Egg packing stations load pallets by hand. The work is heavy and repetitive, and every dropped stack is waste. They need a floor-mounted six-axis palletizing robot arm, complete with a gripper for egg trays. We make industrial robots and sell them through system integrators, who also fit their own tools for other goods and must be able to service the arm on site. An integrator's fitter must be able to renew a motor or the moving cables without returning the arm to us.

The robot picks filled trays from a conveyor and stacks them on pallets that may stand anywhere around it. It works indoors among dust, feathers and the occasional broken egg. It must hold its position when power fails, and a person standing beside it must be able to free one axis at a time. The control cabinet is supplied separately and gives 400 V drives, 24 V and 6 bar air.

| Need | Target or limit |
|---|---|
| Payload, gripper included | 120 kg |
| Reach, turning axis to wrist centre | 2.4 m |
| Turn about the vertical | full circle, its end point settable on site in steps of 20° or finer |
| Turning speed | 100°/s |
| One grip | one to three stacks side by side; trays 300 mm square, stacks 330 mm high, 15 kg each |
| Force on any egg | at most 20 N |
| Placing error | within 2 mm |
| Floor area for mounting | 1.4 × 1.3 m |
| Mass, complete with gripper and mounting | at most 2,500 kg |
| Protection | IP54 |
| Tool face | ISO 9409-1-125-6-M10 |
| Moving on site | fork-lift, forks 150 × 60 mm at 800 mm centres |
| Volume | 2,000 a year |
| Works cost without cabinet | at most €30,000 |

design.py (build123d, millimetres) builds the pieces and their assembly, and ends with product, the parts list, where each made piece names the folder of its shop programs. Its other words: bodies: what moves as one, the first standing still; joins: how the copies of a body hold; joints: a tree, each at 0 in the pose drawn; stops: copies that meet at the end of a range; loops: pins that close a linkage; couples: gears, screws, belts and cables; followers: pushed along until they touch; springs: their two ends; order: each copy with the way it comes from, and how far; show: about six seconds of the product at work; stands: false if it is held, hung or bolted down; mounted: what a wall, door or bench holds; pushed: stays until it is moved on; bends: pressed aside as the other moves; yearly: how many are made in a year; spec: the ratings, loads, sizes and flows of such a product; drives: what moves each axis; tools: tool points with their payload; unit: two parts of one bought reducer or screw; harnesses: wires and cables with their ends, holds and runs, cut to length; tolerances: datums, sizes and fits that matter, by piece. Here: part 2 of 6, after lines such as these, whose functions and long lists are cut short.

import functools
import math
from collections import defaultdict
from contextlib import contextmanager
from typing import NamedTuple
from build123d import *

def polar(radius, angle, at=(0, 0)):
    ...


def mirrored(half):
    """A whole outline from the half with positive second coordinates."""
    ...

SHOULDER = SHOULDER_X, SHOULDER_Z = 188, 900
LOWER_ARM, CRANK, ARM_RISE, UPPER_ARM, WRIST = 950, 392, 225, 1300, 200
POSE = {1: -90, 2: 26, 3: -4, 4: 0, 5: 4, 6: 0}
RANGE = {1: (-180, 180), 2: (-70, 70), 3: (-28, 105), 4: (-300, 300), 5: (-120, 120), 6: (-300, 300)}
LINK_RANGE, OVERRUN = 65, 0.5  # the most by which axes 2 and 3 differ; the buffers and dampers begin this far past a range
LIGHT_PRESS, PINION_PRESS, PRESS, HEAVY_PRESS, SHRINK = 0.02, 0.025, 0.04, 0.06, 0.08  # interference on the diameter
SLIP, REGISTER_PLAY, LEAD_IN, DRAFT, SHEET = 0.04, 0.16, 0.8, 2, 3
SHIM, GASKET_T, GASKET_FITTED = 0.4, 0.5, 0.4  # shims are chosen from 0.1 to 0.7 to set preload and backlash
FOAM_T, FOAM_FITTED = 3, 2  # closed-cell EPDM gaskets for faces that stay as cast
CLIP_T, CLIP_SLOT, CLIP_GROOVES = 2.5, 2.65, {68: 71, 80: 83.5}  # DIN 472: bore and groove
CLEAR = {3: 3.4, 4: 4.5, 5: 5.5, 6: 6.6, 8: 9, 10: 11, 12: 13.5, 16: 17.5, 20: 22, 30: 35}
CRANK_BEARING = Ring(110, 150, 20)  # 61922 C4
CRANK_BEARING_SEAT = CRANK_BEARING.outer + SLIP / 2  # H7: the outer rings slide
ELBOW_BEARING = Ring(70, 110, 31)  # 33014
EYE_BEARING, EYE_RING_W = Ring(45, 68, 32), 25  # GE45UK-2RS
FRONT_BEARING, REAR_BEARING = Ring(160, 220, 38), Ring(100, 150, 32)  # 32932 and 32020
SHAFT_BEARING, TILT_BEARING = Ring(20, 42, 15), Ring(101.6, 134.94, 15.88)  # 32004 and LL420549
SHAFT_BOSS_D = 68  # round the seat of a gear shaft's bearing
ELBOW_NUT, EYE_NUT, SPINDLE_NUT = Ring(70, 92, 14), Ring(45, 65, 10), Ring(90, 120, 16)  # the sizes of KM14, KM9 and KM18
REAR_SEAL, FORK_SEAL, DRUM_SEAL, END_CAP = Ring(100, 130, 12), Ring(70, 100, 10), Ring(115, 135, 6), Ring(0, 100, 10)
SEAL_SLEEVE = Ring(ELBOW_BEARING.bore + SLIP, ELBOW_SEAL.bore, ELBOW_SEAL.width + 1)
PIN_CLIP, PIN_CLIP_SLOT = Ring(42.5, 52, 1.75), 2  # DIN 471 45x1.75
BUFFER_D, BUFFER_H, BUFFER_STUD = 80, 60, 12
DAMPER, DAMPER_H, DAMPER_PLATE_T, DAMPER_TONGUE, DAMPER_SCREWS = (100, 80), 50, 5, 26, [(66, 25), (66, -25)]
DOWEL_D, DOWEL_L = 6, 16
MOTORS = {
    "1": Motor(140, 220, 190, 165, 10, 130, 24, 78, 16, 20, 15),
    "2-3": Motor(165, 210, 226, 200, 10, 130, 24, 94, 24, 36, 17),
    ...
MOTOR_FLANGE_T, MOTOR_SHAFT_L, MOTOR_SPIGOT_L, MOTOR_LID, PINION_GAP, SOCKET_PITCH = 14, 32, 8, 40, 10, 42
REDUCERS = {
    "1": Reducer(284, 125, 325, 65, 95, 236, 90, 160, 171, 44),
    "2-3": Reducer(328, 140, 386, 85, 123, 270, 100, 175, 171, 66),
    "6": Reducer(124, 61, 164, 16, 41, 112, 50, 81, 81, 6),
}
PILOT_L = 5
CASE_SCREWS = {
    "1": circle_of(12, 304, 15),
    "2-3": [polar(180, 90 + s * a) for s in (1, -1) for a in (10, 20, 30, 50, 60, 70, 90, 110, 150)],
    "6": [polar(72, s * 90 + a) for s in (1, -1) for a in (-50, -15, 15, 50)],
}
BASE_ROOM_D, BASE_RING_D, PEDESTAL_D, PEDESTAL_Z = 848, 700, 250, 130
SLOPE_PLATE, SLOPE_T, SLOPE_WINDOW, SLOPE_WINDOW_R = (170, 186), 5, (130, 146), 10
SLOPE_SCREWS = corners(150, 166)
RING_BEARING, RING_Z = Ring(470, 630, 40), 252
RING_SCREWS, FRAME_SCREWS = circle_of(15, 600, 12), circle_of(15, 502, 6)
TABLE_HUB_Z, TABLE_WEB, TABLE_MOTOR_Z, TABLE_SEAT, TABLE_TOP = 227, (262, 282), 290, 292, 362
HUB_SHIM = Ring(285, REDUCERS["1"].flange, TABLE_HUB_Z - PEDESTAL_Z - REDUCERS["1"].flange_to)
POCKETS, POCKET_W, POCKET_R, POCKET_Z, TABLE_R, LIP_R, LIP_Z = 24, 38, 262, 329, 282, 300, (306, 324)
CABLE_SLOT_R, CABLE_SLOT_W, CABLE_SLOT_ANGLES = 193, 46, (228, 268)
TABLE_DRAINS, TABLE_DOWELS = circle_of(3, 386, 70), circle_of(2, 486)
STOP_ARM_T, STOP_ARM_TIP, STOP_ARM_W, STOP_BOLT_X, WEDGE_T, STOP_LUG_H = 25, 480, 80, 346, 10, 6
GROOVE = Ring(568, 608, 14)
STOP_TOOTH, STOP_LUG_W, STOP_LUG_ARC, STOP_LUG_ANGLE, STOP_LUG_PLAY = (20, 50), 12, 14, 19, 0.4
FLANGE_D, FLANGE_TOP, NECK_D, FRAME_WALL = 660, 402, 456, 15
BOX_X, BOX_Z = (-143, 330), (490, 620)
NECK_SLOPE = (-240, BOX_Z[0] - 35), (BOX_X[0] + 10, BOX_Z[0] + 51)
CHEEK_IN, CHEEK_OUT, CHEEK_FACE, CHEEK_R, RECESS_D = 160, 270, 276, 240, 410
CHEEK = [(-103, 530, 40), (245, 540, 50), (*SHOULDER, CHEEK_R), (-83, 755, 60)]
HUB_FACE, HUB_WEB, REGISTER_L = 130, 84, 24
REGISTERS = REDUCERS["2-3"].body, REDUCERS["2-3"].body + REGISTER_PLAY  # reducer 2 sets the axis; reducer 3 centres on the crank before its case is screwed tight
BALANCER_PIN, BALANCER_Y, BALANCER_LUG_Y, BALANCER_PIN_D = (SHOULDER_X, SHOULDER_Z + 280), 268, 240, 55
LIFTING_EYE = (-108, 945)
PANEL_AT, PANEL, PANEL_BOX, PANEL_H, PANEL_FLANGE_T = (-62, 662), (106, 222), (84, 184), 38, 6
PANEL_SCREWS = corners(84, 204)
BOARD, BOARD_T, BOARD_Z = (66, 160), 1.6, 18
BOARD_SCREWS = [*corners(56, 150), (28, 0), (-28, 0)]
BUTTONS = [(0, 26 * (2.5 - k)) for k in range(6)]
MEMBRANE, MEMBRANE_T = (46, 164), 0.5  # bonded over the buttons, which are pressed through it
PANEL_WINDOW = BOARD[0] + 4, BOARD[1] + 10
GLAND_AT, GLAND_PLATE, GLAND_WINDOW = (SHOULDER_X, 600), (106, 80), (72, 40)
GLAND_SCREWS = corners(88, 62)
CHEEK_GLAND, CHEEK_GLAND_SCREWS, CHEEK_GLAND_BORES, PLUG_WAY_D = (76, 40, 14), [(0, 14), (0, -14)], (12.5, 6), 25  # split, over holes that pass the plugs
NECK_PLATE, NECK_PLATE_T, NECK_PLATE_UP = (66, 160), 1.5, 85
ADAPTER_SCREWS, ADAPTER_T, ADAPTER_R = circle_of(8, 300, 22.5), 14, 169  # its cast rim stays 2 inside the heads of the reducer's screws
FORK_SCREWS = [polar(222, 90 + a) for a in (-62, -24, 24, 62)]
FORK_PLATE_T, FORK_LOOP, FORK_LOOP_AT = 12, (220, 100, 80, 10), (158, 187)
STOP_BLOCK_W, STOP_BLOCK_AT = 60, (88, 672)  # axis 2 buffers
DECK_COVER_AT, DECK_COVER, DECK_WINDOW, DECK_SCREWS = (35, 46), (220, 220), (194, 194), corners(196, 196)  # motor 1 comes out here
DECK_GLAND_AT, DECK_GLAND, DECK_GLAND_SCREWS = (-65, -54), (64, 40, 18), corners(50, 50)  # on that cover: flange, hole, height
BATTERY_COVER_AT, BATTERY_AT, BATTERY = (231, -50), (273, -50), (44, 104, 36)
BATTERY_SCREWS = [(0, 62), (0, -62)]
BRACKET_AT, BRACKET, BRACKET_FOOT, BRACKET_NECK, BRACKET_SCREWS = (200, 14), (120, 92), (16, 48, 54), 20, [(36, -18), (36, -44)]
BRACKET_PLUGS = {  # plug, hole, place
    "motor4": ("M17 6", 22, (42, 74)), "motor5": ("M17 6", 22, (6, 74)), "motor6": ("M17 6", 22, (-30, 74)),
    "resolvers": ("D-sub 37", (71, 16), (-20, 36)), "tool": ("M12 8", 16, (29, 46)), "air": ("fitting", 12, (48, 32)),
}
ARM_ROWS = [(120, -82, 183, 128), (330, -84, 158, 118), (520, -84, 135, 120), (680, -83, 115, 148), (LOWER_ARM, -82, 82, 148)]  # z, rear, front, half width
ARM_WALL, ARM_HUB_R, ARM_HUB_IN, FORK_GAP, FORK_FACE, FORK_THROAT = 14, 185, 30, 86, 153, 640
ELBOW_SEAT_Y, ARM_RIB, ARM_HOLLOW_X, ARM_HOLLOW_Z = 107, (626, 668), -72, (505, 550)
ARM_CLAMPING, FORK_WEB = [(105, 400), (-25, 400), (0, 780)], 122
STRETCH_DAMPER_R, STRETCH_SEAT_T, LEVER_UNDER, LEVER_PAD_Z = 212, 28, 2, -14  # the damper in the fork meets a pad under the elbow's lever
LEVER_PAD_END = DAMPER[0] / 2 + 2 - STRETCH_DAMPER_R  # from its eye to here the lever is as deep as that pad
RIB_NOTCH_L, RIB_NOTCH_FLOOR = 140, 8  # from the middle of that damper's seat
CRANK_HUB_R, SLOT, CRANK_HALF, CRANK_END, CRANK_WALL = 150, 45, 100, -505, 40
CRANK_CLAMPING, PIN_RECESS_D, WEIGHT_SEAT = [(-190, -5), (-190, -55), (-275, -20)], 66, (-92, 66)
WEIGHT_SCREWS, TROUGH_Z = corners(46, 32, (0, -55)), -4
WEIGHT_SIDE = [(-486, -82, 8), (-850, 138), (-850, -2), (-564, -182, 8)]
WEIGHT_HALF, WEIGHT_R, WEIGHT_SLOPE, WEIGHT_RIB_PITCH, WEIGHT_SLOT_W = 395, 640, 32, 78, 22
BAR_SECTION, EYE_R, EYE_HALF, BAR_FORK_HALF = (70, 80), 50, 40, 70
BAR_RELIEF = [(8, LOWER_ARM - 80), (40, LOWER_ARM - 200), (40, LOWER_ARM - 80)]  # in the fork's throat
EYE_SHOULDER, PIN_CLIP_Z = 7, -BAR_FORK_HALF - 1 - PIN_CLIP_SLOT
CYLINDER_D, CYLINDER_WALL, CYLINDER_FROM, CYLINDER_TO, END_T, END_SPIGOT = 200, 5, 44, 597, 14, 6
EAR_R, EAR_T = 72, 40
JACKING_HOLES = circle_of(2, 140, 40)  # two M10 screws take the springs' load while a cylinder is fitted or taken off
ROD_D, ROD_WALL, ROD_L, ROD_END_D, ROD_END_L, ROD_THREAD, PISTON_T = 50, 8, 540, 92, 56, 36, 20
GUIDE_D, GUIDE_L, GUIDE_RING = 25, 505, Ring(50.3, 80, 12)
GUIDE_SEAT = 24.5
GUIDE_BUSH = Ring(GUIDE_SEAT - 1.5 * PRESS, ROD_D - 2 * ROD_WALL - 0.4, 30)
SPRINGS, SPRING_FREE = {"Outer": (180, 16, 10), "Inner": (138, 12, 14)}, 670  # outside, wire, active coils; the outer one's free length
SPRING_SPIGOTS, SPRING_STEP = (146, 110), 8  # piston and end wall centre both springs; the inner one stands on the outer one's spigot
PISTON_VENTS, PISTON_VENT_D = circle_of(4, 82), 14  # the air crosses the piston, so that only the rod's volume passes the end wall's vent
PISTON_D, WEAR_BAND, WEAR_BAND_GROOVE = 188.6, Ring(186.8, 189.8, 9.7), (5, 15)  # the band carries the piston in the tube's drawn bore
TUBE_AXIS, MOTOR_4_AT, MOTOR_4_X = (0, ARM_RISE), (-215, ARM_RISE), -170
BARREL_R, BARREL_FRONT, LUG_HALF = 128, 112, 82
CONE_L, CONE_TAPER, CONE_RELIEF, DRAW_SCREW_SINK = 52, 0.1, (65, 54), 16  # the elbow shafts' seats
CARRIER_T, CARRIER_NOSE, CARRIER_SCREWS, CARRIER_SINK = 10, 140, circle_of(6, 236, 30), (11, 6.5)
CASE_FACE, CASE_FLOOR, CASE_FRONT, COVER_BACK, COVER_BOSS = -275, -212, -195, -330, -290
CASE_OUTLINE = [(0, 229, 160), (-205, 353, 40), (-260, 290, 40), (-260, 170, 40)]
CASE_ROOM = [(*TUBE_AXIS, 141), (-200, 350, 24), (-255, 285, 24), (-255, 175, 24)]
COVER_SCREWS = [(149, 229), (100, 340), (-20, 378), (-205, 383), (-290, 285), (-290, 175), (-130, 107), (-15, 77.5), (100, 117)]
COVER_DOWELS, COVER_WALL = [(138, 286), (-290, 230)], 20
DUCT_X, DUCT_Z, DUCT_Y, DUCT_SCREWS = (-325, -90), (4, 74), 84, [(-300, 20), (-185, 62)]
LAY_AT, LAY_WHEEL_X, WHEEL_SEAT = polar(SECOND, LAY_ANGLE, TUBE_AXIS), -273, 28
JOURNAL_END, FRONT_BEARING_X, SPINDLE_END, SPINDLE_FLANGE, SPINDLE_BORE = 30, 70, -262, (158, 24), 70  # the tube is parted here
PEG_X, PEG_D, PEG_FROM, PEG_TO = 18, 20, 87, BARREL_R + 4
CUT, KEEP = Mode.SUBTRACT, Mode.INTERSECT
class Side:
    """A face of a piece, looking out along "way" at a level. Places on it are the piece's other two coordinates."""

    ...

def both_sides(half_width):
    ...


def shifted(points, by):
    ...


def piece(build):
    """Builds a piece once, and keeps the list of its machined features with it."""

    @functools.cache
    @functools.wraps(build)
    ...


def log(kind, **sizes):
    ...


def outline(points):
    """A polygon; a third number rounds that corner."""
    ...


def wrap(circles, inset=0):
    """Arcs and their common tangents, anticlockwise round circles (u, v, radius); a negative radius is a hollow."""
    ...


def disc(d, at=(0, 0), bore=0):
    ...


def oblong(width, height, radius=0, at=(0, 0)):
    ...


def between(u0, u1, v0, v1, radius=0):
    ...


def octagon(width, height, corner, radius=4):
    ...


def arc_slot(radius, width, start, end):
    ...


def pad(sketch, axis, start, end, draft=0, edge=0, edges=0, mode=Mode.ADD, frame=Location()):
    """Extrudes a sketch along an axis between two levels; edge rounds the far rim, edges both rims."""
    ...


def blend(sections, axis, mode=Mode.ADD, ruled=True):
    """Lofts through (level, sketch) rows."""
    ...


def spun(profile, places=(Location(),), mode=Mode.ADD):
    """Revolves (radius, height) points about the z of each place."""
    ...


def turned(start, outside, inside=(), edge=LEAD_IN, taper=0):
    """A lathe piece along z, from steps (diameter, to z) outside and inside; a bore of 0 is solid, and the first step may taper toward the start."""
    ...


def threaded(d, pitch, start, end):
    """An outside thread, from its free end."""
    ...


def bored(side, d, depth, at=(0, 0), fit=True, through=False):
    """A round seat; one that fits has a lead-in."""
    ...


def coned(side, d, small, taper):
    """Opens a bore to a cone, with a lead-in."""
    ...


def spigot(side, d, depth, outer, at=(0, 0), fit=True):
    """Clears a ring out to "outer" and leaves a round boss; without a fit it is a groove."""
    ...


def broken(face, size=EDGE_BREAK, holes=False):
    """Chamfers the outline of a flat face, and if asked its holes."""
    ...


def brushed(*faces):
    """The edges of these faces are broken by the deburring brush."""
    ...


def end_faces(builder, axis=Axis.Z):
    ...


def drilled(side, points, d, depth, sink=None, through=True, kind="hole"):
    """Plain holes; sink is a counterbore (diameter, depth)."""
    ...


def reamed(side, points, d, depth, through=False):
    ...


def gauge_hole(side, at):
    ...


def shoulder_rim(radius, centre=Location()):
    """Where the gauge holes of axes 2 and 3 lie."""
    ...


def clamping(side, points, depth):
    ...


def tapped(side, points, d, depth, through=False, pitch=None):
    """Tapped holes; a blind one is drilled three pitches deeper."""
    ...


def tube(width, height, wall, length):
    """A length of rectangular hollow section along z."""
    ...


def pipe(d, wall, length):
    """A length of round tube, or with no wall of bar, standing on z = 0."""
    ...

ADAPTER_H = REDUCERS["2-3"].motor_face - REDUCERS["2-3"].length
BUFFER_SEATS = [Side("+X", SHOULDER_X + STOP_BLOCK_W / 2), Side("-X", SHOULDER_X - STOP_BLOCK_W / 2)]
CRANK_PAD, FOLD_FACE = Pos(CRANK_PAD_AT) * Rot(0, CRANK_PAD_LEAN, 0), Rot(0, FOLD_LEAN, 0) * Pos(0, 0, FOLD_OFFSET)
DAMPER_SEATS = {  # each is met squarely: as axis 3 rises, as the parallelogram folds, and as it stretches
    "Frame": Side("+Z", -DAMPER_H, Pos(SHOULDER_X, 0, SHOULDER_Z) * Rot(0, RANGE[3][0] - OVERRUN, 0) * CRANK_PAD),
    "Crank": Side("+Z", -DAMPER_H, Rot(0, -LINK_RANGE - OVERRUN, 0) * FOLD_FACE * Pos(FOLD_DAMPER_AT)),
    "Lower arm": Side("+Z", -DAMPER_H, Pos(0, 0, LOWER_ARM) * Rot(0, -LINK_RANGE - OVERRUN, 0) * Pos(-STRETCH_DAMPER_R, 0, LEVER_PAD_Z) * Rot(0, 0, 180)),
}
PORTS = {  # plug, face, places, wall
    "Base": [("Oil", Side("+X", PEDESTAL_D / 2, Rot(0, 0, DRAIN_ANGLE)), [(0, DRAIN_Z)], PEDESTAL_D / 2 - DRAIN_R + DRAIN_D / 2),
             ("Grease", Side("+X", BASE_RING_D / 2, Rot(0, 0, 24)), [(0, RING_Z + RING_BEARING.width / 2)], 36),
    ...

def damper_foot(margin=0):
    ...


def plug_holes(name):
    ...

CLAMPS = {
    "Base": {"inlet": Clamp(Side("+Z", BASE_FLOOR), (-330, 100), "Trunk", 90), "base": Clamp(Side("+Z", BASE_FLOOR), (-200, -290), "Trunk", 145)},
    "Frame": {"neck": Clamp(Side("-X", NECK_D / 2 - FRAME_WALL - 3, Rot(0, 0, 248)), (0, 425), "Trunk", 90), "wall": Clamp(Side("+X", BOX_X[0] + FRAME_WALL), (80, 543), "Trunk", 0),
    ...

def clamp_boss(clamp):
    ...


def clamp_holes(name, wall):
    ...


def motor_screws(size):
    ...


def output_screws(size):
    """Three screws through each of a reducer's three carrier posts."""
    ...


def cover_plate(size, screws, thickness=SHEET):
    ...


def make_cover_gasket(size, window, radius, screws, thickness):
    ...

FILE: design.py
@functools.cache
def turntable_casting():
    under, over = TABLE_WEB
    with BuildPart() as casting:
        spun([(0, TABLE_MOTOR_Z), (100, TABLE_MOTOR_Z), (104, over), (220, over, 3), (224, TABLE_TOP), (TABLE_R - 1, TABLE_TOP), (TABLE_R, POCKET_Z), (LIP_R - 1, LIP_Z[1]),
              (LIP_R, LIP_Z[0]), (274, LIP_Z[0]), (273, TABLE_SEAT - 3), (239, TABLE_SEAT - 3), (238, under), (169, under, 3), (167, TABLE_HUB_Z), (0, TABLE_HUB_Z)])
        for k in range(POCKETS):
            pad(between(POCKET_R, LIP_R, -POCKET_W / 2, POCKET_W / 2, 5), "Z", TABLE_TOP, POCKET_Z, DRAFT, mode=CUT, frame=Rot(0, 0, 360 * (k + 0.5) / POCKETS))
        pad(arc_slot(CABLE_SLOT_R, CABLE_SLOT_W - 6, *CABLE_SLOT_ANGLES), "Z", under - 1, over + 1, mode=CUT)
    return casting.part


@piece
def make_turntable():
    reducer, motor = REDUCERS["1"], MOTORS["1"]
    with BuildPart() as table:
        add(turntable_casting())
        spigot(Side("-Z", TABLE_WEB[0]), RING_BEARING.bore - REGISTER_PLAY, TABLE_SEAT - TABLE_WEB[0], 556)
        bored(Side("-Z", TABLE_HUB_Z), reducer.body + REGISTER_PLAY / 2, PEDESTAL_Z + reducer.length + 2 - TABLE_HUB_Z)
        bored(Side("+Z", TABLE_MOTOR_Z), motor.spigot, 34, through=True)
        tapped(Side("+Z", TABLE_MOTOR_Z), motor_screws("1"), motor.screw, 18)
        drilled(Side("+Z", TABLE_WEB[1]), CASE_SCREWS["1"], CLEAR[12], TABLE_WEB[1] - TABLE_HUB_Z, sink=(20, 7))
        drilled(Side("+Z", TABLE_TOP), FRAME_SCREWS, CLEAR[12], TABLE_TOP - TABLE_SEAT)
        reamed(Side("+Z", TABLE_TOP), TABLE_DOWELS, 10 - LIGHT_PRESS, 18)
        clamping(Side("+Z", TABLE_WEB[1]), TABLE_DRAINS, 20)
        plug_holes("Turntable")
    return table.part


@piece
def make_hub_shim():
    """Ground within 0.02 to the gap that is measured over the reducer's flange, so that the ring bearing alone sets the turntable's height."""
    with BuildPart() as ring:
        pad(disc(HUB_SHIM.outer, bore=HUB_SHIM.bore), "Z", 0, HUB_SHIM.width)
        with Locations(CASE_SCREWS["1"]):
            Hole(CLEAR[12] / 2)
    return ring.part


@piece
def make_stop_arm():
    """Two teeth go into neighbouring pockets of the turntable, two lugs into the frame's groove."""
    with BuildPart() as arm:
        pad(outline(mirrored([(STOP_ARM_TIP, STOP_ARM_W / 2, 6), (378, STOP_ARM_W / 2, 20), (292, 134, 10), (240, 134)])), "Z", 0, STOP_ARM_T)
        pad(disc(GROOVE.bore + 4), "Z", 0, STOP_ARM_T, mode=CUT)
        for s in (1, -1):
            pad(between(POCKET_R + 4, LIP_R, s * STOP_TOOTH[0], s * STOP_TOOTH[1], 4), "Z", 0, STOP_ARM_T)
        drilled(Side("+Z", STOP_ARM_T), [(STOP_BOLT_X, 0)], CLEAR[12], STOP_ARM_T)  # the slot is in the thinner wedge, where the laser can cut it
    return arm.part


@piece
def make_stop_lug():
    """Its origin is on axis 1."""
    outer = GROOVE.outer - 2 * STOP_LUG_PLAY
    with BuildPart() as lug:
        pad(disc(outer, bore=outer - 2 * STOP_LUG_W), "Z", 0, STOP_LUG_H)
        pad(outline([(0, 0), *(polar(outer, s * STOP_LUG_ARC / 2) for s in (1, -1))]), "Z", 0, STOP_LUG_H, mode=KEEP)
    return lug.part


@piece
def make_stop_wedge():
    """Its two toes ride up the turntable's sloping lip."""
    contact = TABLE_R + (LIP_R - 1 - TABLE_R) * (POCKET_Z - (TABLE_TOP - STOP_ARM_T - WEDGE_T)) / (POCKET_Z - LIP_Z[1])
    with BuildPart() as wedge:
        pad(outline(mirrored([(372, 30, 8), (320, 56, 8), (280, 56), (280, 20), (306, 20, 5)])), "Z", 0, WEDGE_T)
        pad(disc(2 * contact), "Z", 0, WEDGE_T, mode=CUT)
        pad(wrap([(STOP_BOLT_X + s * 4, 0, CLEAR[12] / 2) for s in (1, -1)]), "Z", 0, WEDGE_T, mode=CUT)
    return wedge.part


# ================================================================ frame
NECK_FACE = Pos(NECK_SLOPE[0][0], 0, NECK_SLOPE[0][1]) * Rot(0, -Vector(1, 0).get_angle(Vector(NECK_SLOPE[1]) - NECK_SLOPE[0]), 0)


def neck_slope(inset=0):
    """The neck falls away at the rear, under the counterweight."""
    low, high = shifted(NECK_SLOPE, (inset, 0))
    return outline([low, high, (-260, high[1]), (-260, low[1])])


@functools.cache
def neck_room():
    with BuildPart() as room:
        pad(disc(NECK_D - 2 * FRAME_WALL), "Z", TABLE_TOP, BOX_Z[0] + 34, edge=10)
        pad(neck_slope(25), "Y", -240, 240, mode=CUT)
    return room.part


def box_section(front, inset, radius):
    """The box between the cheeks; its rear edge is bevelled, so that the crank's tail can run into its damper."""
    rear, floor, deck = BOX_X[0] + inset, BOX_Z[0] + inset, BOX_Z[1] - inset
    return outline([(rear, floor, radius), (front, floor, radius), (front, deck, radius), (rear + 60 - 0.7 * inset, deck, 10), (rear, deck - 56 + 0.6 * inset, 10)])


@functools.cache
def frame_casting():
    (rear, front), (floor, deck), wall = BOX_X, BOX_Z, FRAME_WALL
    with BuildPart() as casting:
        spun([(0, TABLE_TOP), (FLANGE_D / 2, TABLE_TOP), (FLANGE_D / 2, FLANGE_TOP, 6), (NECK_D / 2, FLANGE_TOP, 12), (NECK_D / 2, floor + 50), (0, floor + 50)])
        pad(neck_slope(), "Y", -240, 240, mode=CUT)
        pad(box_section(front, 0, 14), "Y", -CHEEK_IN - 20, CHEEK_IN + 20, edges=8)
        for s in (1, -1):
            pad(wrap(CHEEK), "Y", s * CHEEK_IN, s * CHEEK_OUT, edges=14)
            pad(disc(2 * CHEEK_R - 6, SHOULDER), "Y", s * (CHEEK_OUT - 20), s * CHEEK_FACE, edge=1)
            pad(wrap([(*BALANCER_PIN, 46), (SHOULDER_X - 70, 1100, 20), (SHOULDER_X + 70, 1100, 20)]), "Y", s * (CHEEK_IN + 3), s * (BALANCER_LUG_Y + 3), edges=6)
            pad(wrap([(*LIFTING_EYE, 36), (-132, 750, 9), (-20, 800, 9), (-20, 972, 9)]), "Y", s * (CHEEK_IN + 2), s * (CHEEK_IN + 26), edges=4)
            pad(disc(36, LIFTING_EYE), "Y", s * CHEEK_IN, s * (CHEEK_IN + 30), mode=CUT)
            pad(disc(ROD_END_D + 8, BALANCER_PIN), "Y", s * (BALANCER_LUG_Y + 3), s * CHEEK_FACE, mode=CUT)
            pad(disc(REDUCERS["2-3"].body + 8, SHOULDER), "Y", s * CHEEK_IN, s * (HUB_FACE + REDUCERS["2-3"].flange_from - REGISTER_L), mode=CUT)
            pad(oblong(*PANEL, 10, PANEL_AT), "Y", s * CHEEK_OUT, s * CHEEK_FACE, edge=1)
            pad(oblong(*GLAND_PLATE, 8, GLAND_AT), "Y", s * CHEEK_OUT, s * CHEEK_FACE, edge=1)
        pad(between(-80, 80, -318, -215, 8), "Z", FLANGE_TOP - 5, FLANGE_TOP + 14, edge=3)  # calibration pad
        # one room through neck, box and cheeks
        add(neck_room(), mode=CUT)
        clamp_boss(CLAMPS["Frame"]["neck"])
        pad(box_section(front - wall, wall, 10), "Y", -CHEEK_IN, CHEEK_IN, mode=CUT)
        pad(box_section(270, wall, 22), "Y", wall - CHEEK_OUT, CHEEK_OUT - wall, mode=CUT)
        for s in (1, -1):
            room = outline([(rear + wall, 560), (275, 560), (318, 690, 12), (SHOULDER_X, 670, 200), (40, 715, 150), (-62, 850, 12), (rear + wall, 765, 30)])
            pad(room, "Y", s * (CHEEK_IN + wall), s * (CHEEK_OUT - wall), mode=CUT)
            pad(oblong(*PANEL_WINDOW, 8, PANEL_AT), "Y", s * (CHEEK_OUT - wall - 1), s * CHEEK_FACE, mode=CUT)
            pad(oblong(*GLAND_WINDOW, 10, GLAND_AT), "Y", s * (CHEEK_OUT - wall - 1), s * CHEEK_FACE, mode=CUT)
        pad(oblong(*DECK_WINDOW, 50, DECK_COVER_AT), "Z", deck - wall - 1, deck, mode=CUT)
        pad(oblong(*SLOPE_WINDOW, SLOPE_WINDOW_R, BATTERY_COVER_AT), "Z", deck - wall - 1, deck, mode=CUT)
        stop_y, stop_z = STOP_BLOCK_AT
        pad(between(SHOULDER_X - STOP_BLOCK_W / 2, SHOULDER_X + STOP_BLOCK_W / 2, stop_y - BUFFER_D / 2 - 5, CHEEK_IN + 10, 5), "Z", deck - 5, stop_z + BUFFER_D / 2 - 2, edge=2)
        with BuildPart(mode=Mode.PRIVATE) as wedge:
            pad(damper_foot(1), "Z", -70, 0, frame=DAMPER_SEATS["Frame"].at())
            split(bisect_by=Plane.XY.offset(deck - 1))
        add(wedge.part)
    return casting.part


@piece
def make_frame():
    reducer, under = REDUCERS["2-3"], Side("-Z", TABLE_TOP)
    with BuildPart() as frame:
        add(frame_casting())
        broken(frame.faces().sort_by(Axis.Z)[0])
        spigot(under, GROOVE.bore, GROOVE.width, GROOVE.outer, fit=False)
        tapped(under, FRAME_SCREWS, 12, 23)
        reamed(under, TABLE_DOWELS, 10, 18)
        for face, seat, lug, register in zip(both_sides(CHEEK_FACE), both_sides(HUB_FACE + reducer.flange_from), both_sides(BALANCER_LUG_Y), REGISTERS):
            bored(face, RECESS_D, CHEEK_FACE - abs(seat.level), SHOULDER)
            bored(seat, register, REGISTER_L, SHOULDER, through=True)
            tapped(seat, shifted(CASE_SCREWS["2-3"], SHOULDER), 12, 25)
            tapped(face, shifted(FORK_SCREWS, SHOULDER), 12, 21)
            tapped(face, shifted(PANEL_SCREWS, PANEL_AT) + shifted(GLAND_SCREWS, GLAND_AT), 6, 12)
            bored(lug.sunk(-3), 70, 3, BALANCER_PIN, fit=False)
            bored(lug, BALANCER_PIN_D, 62, BALANCER_PIN)
            gauge_hole(shoulder_rim(CHEEK_R, Pos(SHOULDER_X, 0, SHOULDER_Z)), (face.sign * (CHEEK_IN + 25), 0))
        gauge_hole(Side("+Z", FLANGE_TOP), (0, FLANGE_D / 2 - 15))
        tapped(Side("+Z", BOX_Z[1]), shifted(DECK_SCREWS, DECK_COVER_AT) + shifted(SLOPE_SCREWS, BATTERY_COVER_AT), 6, FRAME_WALL, through=True)
        for seat in BUFFER_SEATS:
            tapped(seat, [STOP_BLOCK_AT], BUFFER_STUD, 20)
        tapped(DAMPER_SEATS["Frame"], DAMPER_SCREWS, 8, 18)
        tapped(Side("+Z", BOX_Z[0] + FRAME_WALL), shifted(BATTERY_SCREWS, BATTERY_AT) + shifted(BRACKET_SCREWS, BRACKET_AT), 6, FRAME_WALL, through=True)
        clamp_holes("Frame", FRAME_WALL + 3)
    return frame.part


@piece
def make_deck_cover():
    with BuildPart() as plate:
        cover_plate(DECK_COVER, DECK_SCREWS, SLOPE_T)
        pad(disc(DECK_GLAND[1], DECK_GLAND_AT), "Z", 0, SLOPE_T, mode=CUT)
        tapped(Side("+Z", SLOPE_T), shifted(DECK_GLAND_SCREWS, DECK_GLAND_AT), 4, SLOPE_T, through=True)
    return plate.part


def make_deck_gasket():
    return make_cover_gasket(DECK_COVER, DECK_WINDOW, 50, tuple(DECK_SCREWS), FOAM_T)


@piece
def make_battery_cover():
    with BuildPart() as plate:
        cover_plate(SLOPE_PLATE, SLOPE_SCREWS, SLOPE_T)
    return plate.part


@functools.cache
def motor_adapter_casting():
    height = ADAPTER_H
    with BuildPart() as casting:
        spun([(0, 16), (82, 16, 4), (86, 7, 3), (128, 7, 3), (134, -3), (161, -3), (162, -6), (ADAPTER_R, -6), (ADAPTER_R - 1, ADAPTER_T, 3), (141, ADAPTER_T, 3),
              (138, height - 9, 4), (125, height - 7, 3), (123, height, 1), (0, height)])
        for at in PORTS["Motor adapter"][0][2]:
            pad(disc(26, at), "Z", height - 11, height, 10)
    return casting.part


@piece
def make_motor_adapter():
    reducer, motor = REDUCERS["2-3"], MOTORS["2-3"]
    top = Side("+Z", ADAPTER_H)
    with BuildPart() as adapter:
        add(motor_adapter_casting())
        broken(adapter.faces().sort_by(Axis.Z)[0])
        bored(Side("-Z", -6), reducer.body, 6)
        bored(top, motor.spigot, top.level - 16, through=True)
        tapped(top, motor_screws("2-3"), motor.screw, 18)
        drilled(Side("+Z", ADAPTER_T + 1), ADAPTER_SCREWS, CLEAR[8], ADAPTER_T + 1, sink=(15, 3))
        plug_holes("Motor adapter")
    return adapter.part


@piece
def make_fork_plate():
    (x, z), (_, height, length, _) = FORK_LOOP_AT, FORK_LOOP
    half = [(x + length / 2 + 18, 80, 8), (x + length / 2 + 14, z + height / 2 + 2, 8), (x - length / 2 - 12, z + height / 2 + 2, 8), (60, 229, 20)]
    with BuildPart() as plate:
        pad(outline(half + [(-u, v, r) for u, v, r in reversed(half)]), "Z", 0, FORK_PLATE_T)
        pad(disc(RECESS_D - 10), "Z", 0, FORK_PLATE_T, mode=CUT)
        brushed(*end_faces(plate))
        with Locations(FORK_SCREWS):
            Hole(CLEAR[12] / 2)
    return plate.part


@piece
def make_fork_loop():
    width, height, length, wall = FORK_LOOP
    with BuildPart() as loop:
        tube(width, height, wall, length)
    return loop.part


@functools.cache
def board_cover_casting():
    with BuildPart() as casting:
        pad(oblong(*PANEL, 10), "Z", 0, PANEL_FLANGE_T, DRAFT)
        pad(oblong(*PANEL_BOX, 12), "Z", PANEL_FLANGE_T, PANEL_H, DRAFT, edge=5)
        pad(oblong(PANEL_BOX[0] - 9, PANEL_BOX[1] - 9, 8), "Z", 0, PANEL_H - 5, DRAFT, edge=3, mode=CUT)
        for u, v in BOARD_SCREWS:
            pad(oblong(15, 9, 4, (u + math.copysign(3, u), v)), "Z", PANEL_H - 4, BOARD_Z, DRAFT)
    return casting.part


@piece
def make_board_cover(buttons):
    with BuildPart() as cover:
        add(board_cover_casting())
        drilled(Side("-Z", 0), PANEL_SCREWS, CLEAR[6], PANEL_FLANGE_T)
        tapped(Side("-Z", BOARD_Z), BOARD_SCREWS, 3, 8)
        if buttons:
            drilled(Side("+Z", PANEL_H), BUTTONS, 17, 5)
    return cover.part


def make_brake_panel_cover():
    return make_board_cover(True)


def make_measuring_board_cover():
    return make_board_cover(False)


@piece
def make_board():
    with BuildPart() as board:
        pad(oblong(*BOARD, 3), "Z", 0, BOARD_T)
        with Locations(BOARD_SCREWS):
            Hole(1.6)
    return board.part


def make_brake_board():
    return make_board()


def make_measuring_board():
    return make_board()


@piece
def make_gland_plate():
    with BuildPart() as plate:
        cover_plate(GLAND_PLATE, GLAND_SCREWS)
        with GridLocations(SOCKET_PITCH, 0, 2, 1):
            Hole(PLUG_WAY_D / 2)
        tapped(Side("+Z", SHEET), CHEEK_GLAND_SCREWS, 4, SHEET, through=True)
    return plate.part


@piece
def make_button_membrane():
    with BuildPart() as sheet:
        pad(oblong(*MEMBRANE, 5), "Z", 0, MEMBRANE_T)
    return sheet.part


@piece
def make_neck_plate():
    with BuildPart() as plate:
        pad(oblong(*NECK_PLATE, 5), "Z", 0, NECK_PLATE_T)
    return plate.part


def bracket_holes():
    """The bulkhead sockets' holes, by their place along the bracket and their height."""
    return [oblong(*size, 2, at) if isinstance(size, tuple) else disc(size, at) for _, size, at in BRACKET_PLUGS.values()]


@piece
def make_plug_bracket():
    """Its origin is under the back of the upright."""
    width, height = BRACKET
    start, end, depth = BRACKET_FOOT
    with BuildPart() as bracket:
        pad(outline([(-depth, 0), (0, 0, 2 * SHEET), (0, BRACKET_NECK), (-SHEET, BRACKET_NECK), (-SHEET, SHEET, SHEET), (-depth, SHEET)]), "X", start, end)
        pad(between(-width / 2, width / 2, BRACKET_NECK, height, 5), "Y", -SHEET, 0)
        for hole in bracket_holes():
            pad(hole, "Y", -SHEET, 0, mode=CUT)
        plain_holes(BRACKET_SCREWS, CLEAR[6], 0, SHEET)
    return bracket.part


def make_gland_gasket():
    return make_cover_gasket(GLAND_PLATE, GLAND_WINDOW, 10, tuple(GLAND_SCREWS), GASKET_T)


def make_panel_gasket():
    return make_cover_gasket(PANEL, PANEL_WINDOW, 8, tuple(PANEL_SCREWS), GASKET_T)


# ================================================================ lower arm and parallelogram
def arm_section(row, inset=0):
    z, rear, front, half = row
    return z, between(rear + inset, front - inset, inset - half, half - inset, 34 - inset)

@functools.cache
def lower_arm_casting():
    with BuildPart() as casting:
        blend([arm_section(row) for row in ARM_ROWS], "Z")
        pad(disc(168, (0, LOWER_ARM)), "Y", -FORK_FACE, FORK_FACE, edges=8)
        pad(between(-FORK_GAP, FORK_GAP, FORK_THROAT, 1200, 30), "X", ARM_ROWS[3][1] + ARM_WALL, 200, mode=CUT)
        pad(between(-FORK_GAP, FORK_GAP, ARM_RIB[1], 1200, 12), "X", -200, 0, mode=CUT)
        pad(outline([(-86, ARM_HOLLOW_Z[0]), (ARM_HOLLOW_X, ARM_HOLLOW_Z[1], 60), (ARM_HOLLOW_X, ARM_RIB[0] - 14, 10), (-86, ARM_RIB[0])]), "Y", -BAR_FORK_HALF - 6, BAR_FORK_HALF + 6, mode=CUT)  # for the bar's fork
        pad(between(-102, 102, *ARM_RIB, 10), "X", ARM_ROWS[3][1] + 2, ARM_ROWS[3][1] - 10, edge=4)
        pad(wrap([(0, 0, ARM_HUB_R), (140, 300, 10), (-68, 330, 10)]), "Y", ARM_HUB_IN, HUB_FACE - 4, edges=8)
        pad(disc(REDUCERS["2-3"].output + 6), "Y", HUB_FACE - 10, HUB_FACE)
        # room for the crank's hub, and for its tail when the parallelogram folds
        pad(disc(2 * CRANK_HUB_R + 24), "Y", -200, ARM_HUB_IN, mode=CUT)
        pad(between(-520, -80, -200, 0), "Y", -200, ARM_HUB_IN, mode=CUT, frame=FOLD_FACE)
        pad(between(-520, -327, -200, 0, 34), "Y", ARM_HUB_IN, CRANK_HALF + 5, mode=CUT, frame=FOLD_FACE)
        blend([(130, between(62, 160, -105, ARM_HUB_IN + 22, 18)), (250, between(22, 148, -104, 60, 18)),
               *(arm_section(row, ARM_WALL) for row in ((380, -50, 152, 118), (450, -78, 143, 119), (550, ARM_HOLLOW_X, 131, 125), (FORK_THROAT - 30, ARM_HOLLOW_X, 124, 134))),
               (FORK_THROAT - 16, between(-50, 80, -60, 76, 18)), (FORK_THROAT + 25, between(-50, 80, -60, 76, 18))], "Z", CUT)
        pad(wrap([(0, 0, ARM_HUB_R - 20), (108, 280, 20), (-44, 284, 20)]), "Y", ARM_HUB_IN, HUB_WEB, edge=10, mode=CUT)
        pad(between(-200, -92, -200, 300), "Y", ARM_HUB_IN, SLOT, mode=CUT)  # for the bar
        pad(disc(CRANK_BEARING.outer + 40), "Y", HUB_WEB, ARM_HUB_IN, DRAFT)
        for s in (1, -1):
            pad(between(-52, 62, 716, 856, 24), "Y", s * FORK_GAP, s * FORK_WEB, edge=10, mode=CUT)
        seat = DAMPER_SEATS["Lower arm"].at()  # a beam from cheek to cheek
        pad(outline([(-54, 0, 4), (104, 0), (104, -STRETCH_SEAT_T, 10), (-54, -STRETCH_SEAT_T, 20)]), "Y", -FORK_WEB - 2, FORK_WEB + 2, frame=seat)
        pad(damper_foot(6), "Z", 0, DAMPER_H, mode=CUT, frame=seat)
        pad(oblong(RIB_NOTCH_L, DAMPER[1] + 12, 0, (RIB_NOTCH_L / 2, 0)), "Z", RIB_NOTCH_FLOOR, DAMPER_H, mode=CUT, frame=seat)  # clears the lever while the damper gives
        for s in (1, -1):  # lugs that meet the axis 2 buffers
            near = STOP_BLOCK_W / 2 + BUFFER_H
            lug = outline([(s * near, -140), (s * near, -260, 4), (s * (near + 32), -244, 10), (s * (near + 70), -84, 4)])
            pad(lug, "Y", STOP_BLOCK_AT[0] - BUFFER_D / 2, HUB_FACE - 5, frame=Rot(0, -s * (RANGE[2][1] + OVERRUN), 0))
    return casting.part


@piece
def make_lower_arm():
    hub, inner = Side("+Y", HUB_FACE), Side("-Y", ARM_HUB_IN)
    with BuildPart() as arm:
        add(lower_arm_casting())
        bored(hub, REDUCERS["2-3"].pilot, 46, through=True)
        tapped(hub, output_screws("2-3"), 16, 28)
        bored(inner, CRANK_BEARING_SEAT, 53)  # the two reducers locate arm and crank, so the bearings stay 1 off the floor
        bored(inner.sunk(53), 136, 2, fit=False)
        for face in both_sides(FORK_FACE):
            bored(face, ELBOW_BEARING.seat, FORK_FACE - ELBOW_SEAT_Y, (0, LOWER_ARM))
            bored(face.sunk(FORK_FACE - ELBOW_SEAT_Y), FORK_SEAL.outer, ELBOW_SEAT_Y - FORK_GAP, (0, LOWER_ARM), through=True)
            clamping(face.sunk(33), ARM_CLAMPING[:2], ARM_WALL + 4)
            clamping(face.sunk(5), ARM_CLAMPING[2:], FORK_FACE - 5 - FORK_WEB)
        tapped(DAMPER_SEATS["Lower arm"], DAMPER_SCREWS, 8, 18)
        gauge_hole(shoulder_rim(ARM_HUB_R), (HUB_FACE - 25, 0))
        hub_clamp, fork_clamp = CLAMPS["Lower arm"].values()
        tapped(hub_clamp.side, [hub_clamp.at], 8, 12)
        tapped(fork_clamp.side, [fork_clamp.at], 8, 62, through=True)
    return arm.part


@functools.cache
def crank_casting():
    tail = outline([(CRANK_END, WEIGHT_SEAT[0]), (CRANK_END + CRANK_WALL, WEIGHT_SEAT[0]), (-335, -70, 20), (-335, 62, 30), (CRANK_END, WEIGHT_SEAT[1])])
    with BuildPart() as casting:
        pad(disc(2 * CRANK_HUB_R), "Y", -HUB_FACE, -SLOT, edges=6)
        pad(outline([(0, -125), (0, 60), (-330, 62, 10), (-330, -94, 10)]), "Y", 6 - HUB_FACE, -SLOT - 2, edges=6)
        pad(between(-360, -300, -68, 60), "Y", -CRANK_HALF + 1, -SLOT - 1)
        pad(tail, "Y", -CRANK_HALF, CRANK_HALF)
        slot = outline([(-300, -100), (CRANK_END + CRANK_WALL, -100), (CRANK_END + CRANK_WALL, TROUGH_Z - 14), (CRANK_END - 1, TROUGH_Z), (CRANK_END - 1, 90), (-300, 90)])
        pad(slot, "Y", -SLOT, SLOT, mode=CUT)
        spun([(0, -SLOT), (76, -SLOT), (63, -SLOT + 14, 10), (62, ARM_HUB_IN + 52), (0, ARM_HUB_IN + 52)], [Side("+Y", 0).at()])
        pad(outline([(-165, -80, 14), (-165, 20, 14), (-300, 24, 14), (-300, -68, 14)]), "Y", -HUB_FACE, -78, edge=10, mode=CUT)
        pad(oblong(DAMPER[0] + 4, DAMPER[1], 4), "Z", 0, 28, frame=CRANK_PAD)
        pad(damper_foot(6), "Z", 0, DAMPER_H, mode=CUT, frame=DAMPER_SEATS["Crank"].at())
        for span in ((-130, 130), (164, 196)):
            pad(arc_slot(108, 48, *span), "Y", 1 - SLOT, -HUB_WEB, edge=10, mode=CUT)
        pad(disc(70), "Y", -HUB_FACE, HUB_FACE, mode=CUT)
        for s in (1, -1):
            pad(disc(PIN_RECESS_D, (-CRANK, 0)), "Y", s * CRANK_HALF, s * BAR_FORK_HALF, edge=3, mode=CUT)
    return casting.part


@piece
def make_crank():
    hub = Side("-Y", -HUB_FACE)
    with BuildPart() as crank:
        add(crank_casting())
        bored(hub, REDUCERS["2-3"].pilot, PILOT_L + 2)
        tapped(hub, output_screws("2-3"), 16, 28)
        spigot(Side("+Y", ARM_HUB_IN + 52), CRANK_BEARING.shaft, 50, 130)
        pin_seat((-CRANK, 0))
        drilled(Side("-X", CRANK_END), WEIGHT_SCREWS, CLEAR[20], CRANK_WALL)
        tapped(DAMPER_SEATS["Crank"], DAMPER_SCREWS, 8, 18)
        clamping(Side("+Y", -SLOT - 2), CRANK_CLAMPING, 31)
        gauge_hole(shoulder_rim(CRANK_HUB_R), (25 - HUB_FACE, 0))
    return crank.part


@functools.cache
def counterweight_casting():
    with BuildPart() as casting:
        pad(outline(WEIGHT_SIDE), "Y", -WEIGHT_HALF - 10, WEIGHT_HALF + 10)
        corner = polar(WEIGHT_R - 40.5, 180 - math.degrees(math.asin((WEIGHT_HALF - 41) / (WEIGHT_R - 40.5))), (-SHOULDER_X, 0))
        pad(wrap([(-400, WEIGHT_HALF - 41, 41), (*corner, 41), (-SHOULDER_X, 0, WEIGHT_R), (corner[0], -corner[1], 41), (-400, 41 - WEIGHT_HALF, 41)]), "Z", -300, 300, mode=KEEP)
        top, under = casting.faces().filter_by(GeomType.PLANE).sort_by(SortBy.AREA)[-2:]
        fillet([e for e in top.edges() + under.edges() if e.length < 2 * WEIGHT_HALF - 1 or e.geom_type != GeomType.LINE], 7)
        pad(outline([(CRANK_END, WEIGHT_SEAT[0]), (CRANK_END, WEIGHT_SEAT[1]), (-745, WEIGHT_SEAT[1]), (-600, WEIGHT_SEAT[0])]), "Y", -CRANK_HALF, CRANK_HALF)
        pad(between(CRANK_END, -400, -200, 100), "Y", -CRANK_HALF, CRANK_HALF, mode=CUT)
        for s in (1, -1):
            pad(between(CRANK_END - 3, -400, -200, 100), "Y", s * CRANK_HALF, s * (CRANK_HALF + 40), mode=CUT)
        pad(outline([(CRANK_END + 1, TROUGH_Z), (-860, 123), (-860, 150), (CRANK_END + 1, 150)]), "Y", -SLOT, SLOT, mode=CUT)  # trough for the bar
        pad(between(-680, -500, -200, -120), "Y", -CHEEK_IN, CHEEK_IN, mode=CUT)  # clears the neck while the damper gives
        for k in range(-4, 5):  # cored from below to keep the walls under 60
            y = k * WEIGHT_RIB_PITCH
            length = (math.sqrt((WEIGHT_R - 46) ** 2 - y**2) - 396) / math.cos(math.radians(WEIGHT_SLOPE))
            start, end = (polar(along, 180 - WEIGHT_SLOPE, (-584, -180)) for along in (0, length))
            roof = {0: [(-556, -92), (-556, -12, 10), (-690, 30)], 1: [(-535, -80), (-535, 20, 10), (-740, 20)]}.get(abs(k), [(-556, -92, 10)])
            pad(outline([start, *roof, (end[0], end[1] + 105, 10), end]), "Y", y - WEIGHT_SLOT_W / 2, y + WEIGHT_SLOT_W / 2, mode=CUT)
    return casting.part


@piece
def make_counterweight():
    with BuildPart() as weight:
        add(counterweight_casting())
        tapped(Side("+X", CRANK_END), WEIGHT_SCREWS, 20, 34)
    return weight.part


def pin_seat(at):
    """One bore through both lugs of a fork."""
    bored(Side("-Y", -BAR_FORK_HALF), EYE_BEARING.shaft - PRESS, 2 * BAR_FORK_HALF, at, through=True)


def eye_seat(at, face=Side("-Y", -EYE_HALF), shoulder=EYE_SHOULDER):
    """The seat of a spherical bearing in the middle of an eye, between a shoulder and a circlip."""
    half, groove = abs(face.level), CLIP_GROOVES[EYE_BEARING.outer]
    depth, clip = half + EYE_RING_W / 2, face.at(*at, EYE_RING_W / 2 - half)
    bored(face, EYE_BEARING.seat, depth, at)
    bored(face.sunk(depth), EYE_BEARING.outer - shoulder, 2 * half - depth, at, fit=False, through=True)
    pad(disc(groove), "Z", 0, CLIP_SLOT, mode=CUT, frame=clip)
    log("clip groove", places=[clip], d=groove, width=CLIP_SLOT)


@functools.cache
def parallel_bar_casting():
    depth, width = BAR_SECTION
    with BuildPart() as casting:
        blend([(20, octagon(depth, width - 2, 16)), (LOWER_ARM - 170, octagon(depth, width - 2, 16)), (LOWER_ARM - 90, octagon(depth, 2 * BAR_FORK_HALF - 8, 10)), (LOWER_ARM - 30, octagon(depth, 2 * BAR_FORK_HALF - 8, 10))], "Z")
        pad(disc(2 * EYE_R), "Y", -EYE_HALF, EYE_HALF, edges=4)
        pad(oblong(2 * EYE_R, 2 * EYE_R, 30, (0, LOWER_ARM)), "Y", -BAR_FORK_HALF, BAR_FORK_HALF, edges=5)
        pad(between(-SLOT, SLOT, LOWER_ARM - 88, LOWER_ARM + 80, 4), "X", -60, 60, mode=CUT)
        pad(outline(BAR_RELIEF), "Y", -SLOT, SLOT, mode=CUT)  # clears the lever while the damper gives
    return casting.part


@piece
def make_parallel_bar():
    with BuildPart() as bar:
        add(parallel_bar_casting())
        eye_seat((0, 0))
        pin_seat((0, LOWER_ARM))
    return bar.part


@piece
def make_bar_pin():
    """Pressed in up to its head, and kept by a circlip."""
    top = BAR_FORK_HALF + 6
    with BuildPart() as pin:
        turned(PIN_CLIP_Z - 8, [(EYE_BEARING.shaft, BAR_FORK_HALF, 3), (54, top)])
        pad(disc(EYE_BEARING.outer, bore=PIN_CLIP.bore), "Z", PIN_CLIP_Z, PIN_CLIP_Z + PIN_CLIP_SLOT, mode=CUT)
        log("groove", d=PIN_CLIP.bore, bore=EYE_BEARING.shaft, start=PIN_CLIP_Z, end=PIN_CLIP_Z + PIN_CLIP_SLOT)
        tapped(Side("+Z", top), [(0, 0)], 12, 20)  # for the puller
    return pin.part


@piece
def make_spacer(bore, outer, length):
    with BuildPart() as spacer:
        turned(0, [(outer, length)], [(bore, length)], 0.4)
    return spacer.part


def make_crank_spacer():
    return make_spacer(CRANK_BEARING.bore + 0.2, 122, 10)


@piece
def make_piloted_spacer(seat):
    """Faced to suit the fork's measured gap. Its rim lies in the eye's bore, which holds it in line for the pin."""
    length = SLOT - SLIP - EYE_BEARING.width / 2
    with BuildPart() as spacer:
        turned(0, [(54, 4), (seat - 0.6, length)], [(EYE_BEARING.bore + 0.2, length)])
    return spacer.part


def make_eye_spacer():
    return make_piloted_spacer(EYE_BEARING.outer)


def make_small_eye_spacer():
    return make_piloted_spacer(EYE_BEARING.outer - EYE_SHOULDER)


def make_seal_sleeve():
    return make_spacer(*SEAL_SLEEVE)


def make_guard_spacer():
    return make_spacer(CLEAR[6], 11, DUCT_Y - SHEET - EYE_HALF)


EYE_FROM, EYE_TO = BALANCER_Y - EYE_BEARING.width / 2, BALANCER_Y + EYE_BEARING.width / 2
PIN_END = EYE_TO + EYE_NUT.width + 3


@piece
def make_elbow_shaft():
    """z counts from the arm's middle plane. The draw screw presses its cone in at 63 MPa; the balancer's 1.3 kN m takes 47 of that."""
    nut_end = ELBOW_SEAT_Y + ELBOW_BEARING.width + SEAL_SLEEVE.width + ELBOW_NUT.width + 2
    with BuildPart() as shaft:
        turned(LUG_HALF - CONE_L, [(ELBOW_BEARING.bore, LUG_HALF), (ELBOW_BEARING.bore, nut_end), (62, EYE_FROM - 10), (54, EYE_FROM), (EYE_BEARING.bore, PIN_END)],
               [(18, PIN_END - DRAW_SCREW_SINK), (26, PIN_END)], taper=CONE_TAPER)
        threaded(ELBOW_NUT.bore, 2, nut_end, nut_end - ELBOW_NUT.width - 7)
        threaded(EYE_NUT.bore, 1.5, PIN_END, EYE_TO - 3)
    return shaft.part


@piece
def make_balancer_pin():
    with BuildPart() as pin:
        turned(BALANCER_LUG_Y - 60, [(BALANCER_PIN_D + HEAVY_PRESS, BALANCER_LUG_Y), (64, EYE_FROM - 5), (54, EYE_FROM), (EYE_BEARING.bore, PIN_END)])
        threaded(EYE_NUT.bore, 1.5, PIN_END, EYE_TO - 3)
    return pin.part


# ================================================================ balancers
CYLINDER_BORE = CYLINDER_D - 2 * CYLINDER_WALL


def spring_spigots(seat):
    return [(d, seat + k * SPRING_STEP) for k, d in enumerate(SPRING_SPIGOTS, 1)]


@piece
def make_balancer_tube():
    """Cold-drawn cylinder tube to EN 10305-2, whose bore is smooth and H10 as sold."""
    with BuildPart() as shell:
        pipe(CYLINDER_D, CYLINDER_WALL, CYLINDER_TO - CYLINDER_FROM - 2 * END_T)
        brushed(*end_faces(shell))
    return shell.part


@piece
def make_balancer_cap():
    with BuildPart() as cap:
        turned(0, [(CYLINDER_D, END_T, 2), (CYLINDER_BORE - 0.4, END_T + END_SPIGOT)], [(0, 10), (GUIDE_D + 0.25, END_T + END_SPIGOT)])
        tapped(Side("-Z", 0), JACKING_HOLES, 10, END_T + END_SPIGOT, through=True)
        plug_holes("Balancer cap")
    return cap.part


@piece
def make_balancer_ear():
    with BuildPart() as ear:
        pad(disc(2 * EAR_R), "Z", -EAR_T / 2, EAR_T / 2)
        pad(between(-EAR_R, EAR_R, 0, EAR_R), "Z", -EAR_T / 2, EAR_T / 2)
        pad(between(-EAR_R, EAR_R, CYLINDER_FROM, EAR_R), "Z", -EAR_T / 2, EAR_T / 2, mode=CUT)
        eye_seat((0, 0), Side("+Z", EAR_T / 2), 4)
    return ear.part


@piece
def make_rod_eye():
    with BuildPart() as eye:
        pad(disc(ROD_END_D), "Z", -EAR_T / 2, EAR_T / 2)
        pad(between(-ROD_D / 2, ROD_D / 2, -ROD_END_D / 2, 0), "Z", -EAR_T / 2, EAR_T / 2)
        eye_seat((0, 0), Side("+Z", EAR_T / 2), 4)
    return eye.part


@piece
def make_rod_stud():
    """Welded to the rod eye, and screwed up to its collar with thread lock; z = 0 is the rod's end."""
    with BuildPart() as stud:
        turned(-ROD_THREAD, [(ROD_THREAD, -6), (ROD_THREAD - 3, 0), (ROD_D - 2, ROD_END_L - ROD_END_D / 2)])
        threaded(ROD_THREAD, 2, -ROD_THREAD, -4)
    return stud.part


@piece
def make_balancer_end():
    """z runs inward from the outer face; the guide ring stops on the shoulder."""
    seat = END_T + END_SPIGOT
    with BuildPart() as end:
        turned(0, [(CYLINDER_D, END_T, 2), (CYLINDER_BORE - 0.4, seat), *spring_spigots(seat)], [(GUIDE_RING.outer, GUIDE_RING.width + 6), (ROD_D + 8, seat + 2 * SPRING_STEP)])
        pad(disc(CLIP_GROOVES[GUIDE_RING.outer]), "Z", 6 - CLIP_SLOT, 6, mode=CUT)
        log("groove", d=CLIP_GROOVES[GUIDE_RING.outer], bore=GUIDE_RING.outer, start=6 - CLIP_SLOT, end=6)
        drilled(Side("-Z", 0), [(0, 49)], 4, seat + 2 * SPRING_STEP)  # vent
    return end.part


@piece
def make_piston():
    with BuildPart() as piston:
        turned(0, [(PISTON_D, PISTON_T), *spring_spigots(PISTON_T)], [(ROD_D - 2 * ROD_WALL + 1, 6), (ROD_D + 0.2, PISTON_T + 2 * SPRING_STEP)])
        start, end = WEAR_BAND_GROOVE
        pad(disc(CYLINDER_BORE, bore=WEAR_BAND.bore), "Z", start, end, mode=CUT)
        log("groove", d=WEAR_BAND.bore, bore=PISTON_D, start=start, end=end)
        drilled(Side("-Z", 0), PISTON_VENTS, PISTON_VENT_D, PISTON_T + 2 * SPRING_STEP)
    return piston.part


@piece
def make_piston_rod():
    with BuildPart() as rod:
        pipe(ROD_D, ROD_WALL, ROD_L)
        tapped(Side("+Z", ROD_L), [(0, 0)], ROD_THREAD, 40, pitch=2)
    return rod.part


@piece
def make_guide_tube():
    with BuildPart() as guide:
        pipe(GUIDE_D, 3, GUIDE_L)
        pad(disc(GUIDE_D + 1, bore=GUIDE_SEAT), "Z", GUIDE_L - GUIDE_BUSH.width, GUIDE_L, mode=CUT)
    return guide.part


def spring_lift(which):
    """How far a spring's seats stand above the outer spring's."""
    return SPRING_STEP * list(SPRINGS).index(which)


@piece
def make_spring(which):
    outer, wire, _ = SPRINGS[which]
    with BuildPart() as spring:
        pad(disc(outer, bore=outer - 2 * wire), "Z", 0, SPRING_FITTED - 2 * spring_lift(which))
    return spring.part


def make_outer_spring():
    return make_spring("Outer")


def make_inner_spring():
    return make_spring("Inner")


def make_guide_bush():
    return make_spacer(*GUIDE_BUSH)


def make_guide_ring():
    return make_spacer(GUIDE_RING.bore, GUIDE_RING.outer - 0.1, GUIDE_RING.width)


ELBOW_AT = polar(LOWER_ARM, 90 - POSE[2], SHOULDER)
BALANCER_L = math.dist(ELBOW_AT, BALANCER_PIN)
PISTON_AT = BALANCER_L - ROD_END_L - ROD_L - 6
SPRING_FITTED = CYLINDER_TO - END_T - END_SPIGOT - PISTON_AT - PISTON_T


# ================================================================ elbow and axis 4
@functools.cache
def elbow_casting():
    along = [Side("+X", 0).at(*TUBE_AXIS)]
    with BuildPart() as casting:
        spun([(0, CASE_FRONT - 5), (BARREL_R, CASE_FRONT - 5), (BARREL_R, BARREL_FRONT), (0, BARREL_FRONT)], along)
        pad(wrap([(PEG_X, 0, 22), (BARREL_FRONT - 32, 0, 16)]), "Z", ARM_RISE + BARREL_R - 8, ARM_RISE + PEG_TO, edge=2)
        pad(wrap(CASE_OUTLINE), "X", CASE_FACE, CASE_FRONT, edge=16)
        pad(oblong(150, 150, 16, MOTOR_4_AT), "X", CASE_FRONT - 12, MOTOR_4_X)
        pad(disc(70, LAY_AT), "X", CASE_FRONT - 5, MOTOR_4_X - 4)
        pad(wrap([(0, 0, 78), (90, 150, 12), (-125, 150, 12)]), "Y", 3 - LUG_HALF, LUG_HALF - 3, edges=10)
        pad(disc(110), "Y", -LUG_HALF, LUG_HALF)
        underside = [(-CRANK, -36), (-360, -36), (-335, LEVER_PAD_Z, 30), (LEVER_PAD_END, LEVER_PAD_Z), (LEVER_PAD_END, LEVER_UNDER), (-60, LEVER_UNDER)]
        pad(outline([*underside, (-60, 120), (CASE_FACE + 8, 120), (CASE_FACE + 8, 48, 6), (-CRANK, 48)]), "Y", -EYE_HALF, EYE_HALF)  # its neck is solid, for the bar's pull at the dampers
        pad(disc(2 * EYE_R, (-CRANK, 0)), "Y", -EYE_HALF, EYE_HALF)
        pad(between(-200, -85, -14, 14, 10), "Z", 0, 96, edge=6, mode=CUT)
        pad(oblong(DAMPER[0] + 4, 2 * EYE_HALF, 0, (-STRETCH_DAMPER_R, 0)), "Z", LEVER_UNDER, LEVER_PAD_Z)  # meets the damper
        pad(disc(120, bore=58), "Y", -16, 16, edges=8, mode=CUT)
        pad(between(-130, 30, ARM_RISE - 55, ARM_RISE + 55, 25), "Y", 100, BARREL_R + 4, edge=4)  # equipment pad
        pad(wrap(CASE_ROOM), "X", CASE_FACE, CASE_FLOOR + 3, edge=3, mode=CUT)
        pad(disc(REAR_BEARING.outer + 30, TUBE_AXIS), "X", CASE_FLOOR, CASE_FRONT)
        pad(disc(SHAFT_BOSS_D, LAY_AT), "X", CASE_FLOOR, CASE_FRONT)
        spun([(0, CASE_FLOOR), (60, CASE_FLOOR), (60, -160), (113, -158, 10), (113, 40, 10), (100, 56), (100, BARREL_FRONT), (0, BARREL_FRONT)], along, CUT)
        pad(between(-70, 55, -56, 56, 20), "Z", 160, 48, edge=14, mode=CUT)
    return casting.part


@piece
def make_elbow_housing():
    motor, back, floor = MOTORS["4"], Side("-X", CASE_FACE), Side("-X", CASE_FLOOR)
    with BuildPart() as housing:
        add(elbow_casting())
        bored(Side("+X", BARREL_FRONT), FRONT_BEARING.seat, BARREL_FRONT - FRONT_BEARING_X, TUBE_AXIS)
        tapped(Side("+X", BARREL_FRONT), shifted(CARRIER_SCREWS, TUBE_AXIS), 6, 14)
        bored(floor, REAR_BEARING.seat, REAR_BEARING.width, TUBE_AXIS)
        bored(floor.sunk(REAR_BEARING.width), REAR_SEAL.outer, REAR_SEAL.width + 2, TUBE_AXIS)  # the oil ends here; the front bearing is greased for life
        shaft_seat(floor, LAY_AT)
        bored(Side("+X", MOTOR_4_X), motor.spigot, 40, MOTOR_4_AT, through=True)
        tapped(Side("+X", MOTOR_4_X), shifted(motor_screws("4"), MOTOR_4_AT), motor.screw, 14)  # one ends 5 before the layshaft's seat
        tapped(back, COVER_SCREWS, 6, 14)
        reamed(back, COVER_DOWELS, DOWEL_D - LIGHT_PRESS, DOWEL_L / 2 + 2)
        for face in both_sides(LUG_HALF):
            bored(face, *CONE_RELIEF, fit=False)
            coned(face, ELBOW_BEARING.bore - SHRINK, CONE_RELIEF[0], CONE_TAPER)
        tapped(face.sunk(CONE_RELIEF[1]), [(0, 0)], 16, 2 * (LUG_HALF - CONE_RELIEF[1]), through=True)
        top = Side("+Z", ARM_RISE + PEG_TO)
        reamed(top, [(PEG_X, 0)], PEG_D, 21, through=True)
        gauge_hole(top, (BARREL_FRONT - 32, 0))
        eye_seat((-CRANK, 0))
        tapped(Side("+Y", EYE_HALF), DUCT_SCREWS, 6, 13)
        clamp_holes("Elbow housing", 0)
        plug_holes("Elbow housing")
    return housing.part


def shaft_seat(side, at, deeper=0, ring=SHAFT_BEARING):
    """A blind seat for a gear shaft's bearing, relieved under its inner ring."""
    depth = ring.width + deeper
    bored(side, ring.seat, depth, at)
    bored(side.sunk(depth), ring.outer - 7, 0.6, at, fit=False)


def gasket(outside, inside, holes, thickness=GASKET_T):
    pad(outside, "Z", 0, thickness)
    pad(inside, "Z", 0, thickness, mode=CUT)
    plain_holes(holes, CLEAR[6], 0, thickness)


@functools.cache
def gear_cover_casting():
    shoulder = [(0, 229, 118), (-200, 335, 20), (-250, 285, 20), (-250, 190, 20)]
    inside = [(*TUBE_AXIS, 108), (-192, 334, 14), (-244, 282, 14), (-244, 194, 14)]
    with BuildPart() as casting:
        blend([(CASE_FACE, wrap(CASE_OUTLINE)), (CASE_FACE - 14, wrap(CASE_OUTLINE, 1)), (COVER_BACK, wrap(shoulder))], "X")
        blend([(CASE_FACE, wrap(CASE_ROOM)), (CASE_FACE - 12, wrap(CASE_ROOM, 1)), (COVER_BACK + COVER_WALL, wrap(inside))], "X", CUT)
        pad(disc(SHAFT_BOSS_D, LAY_AT), "X", COVER_BACK + 14, COVER_BOSS, 5)
    return casting.part
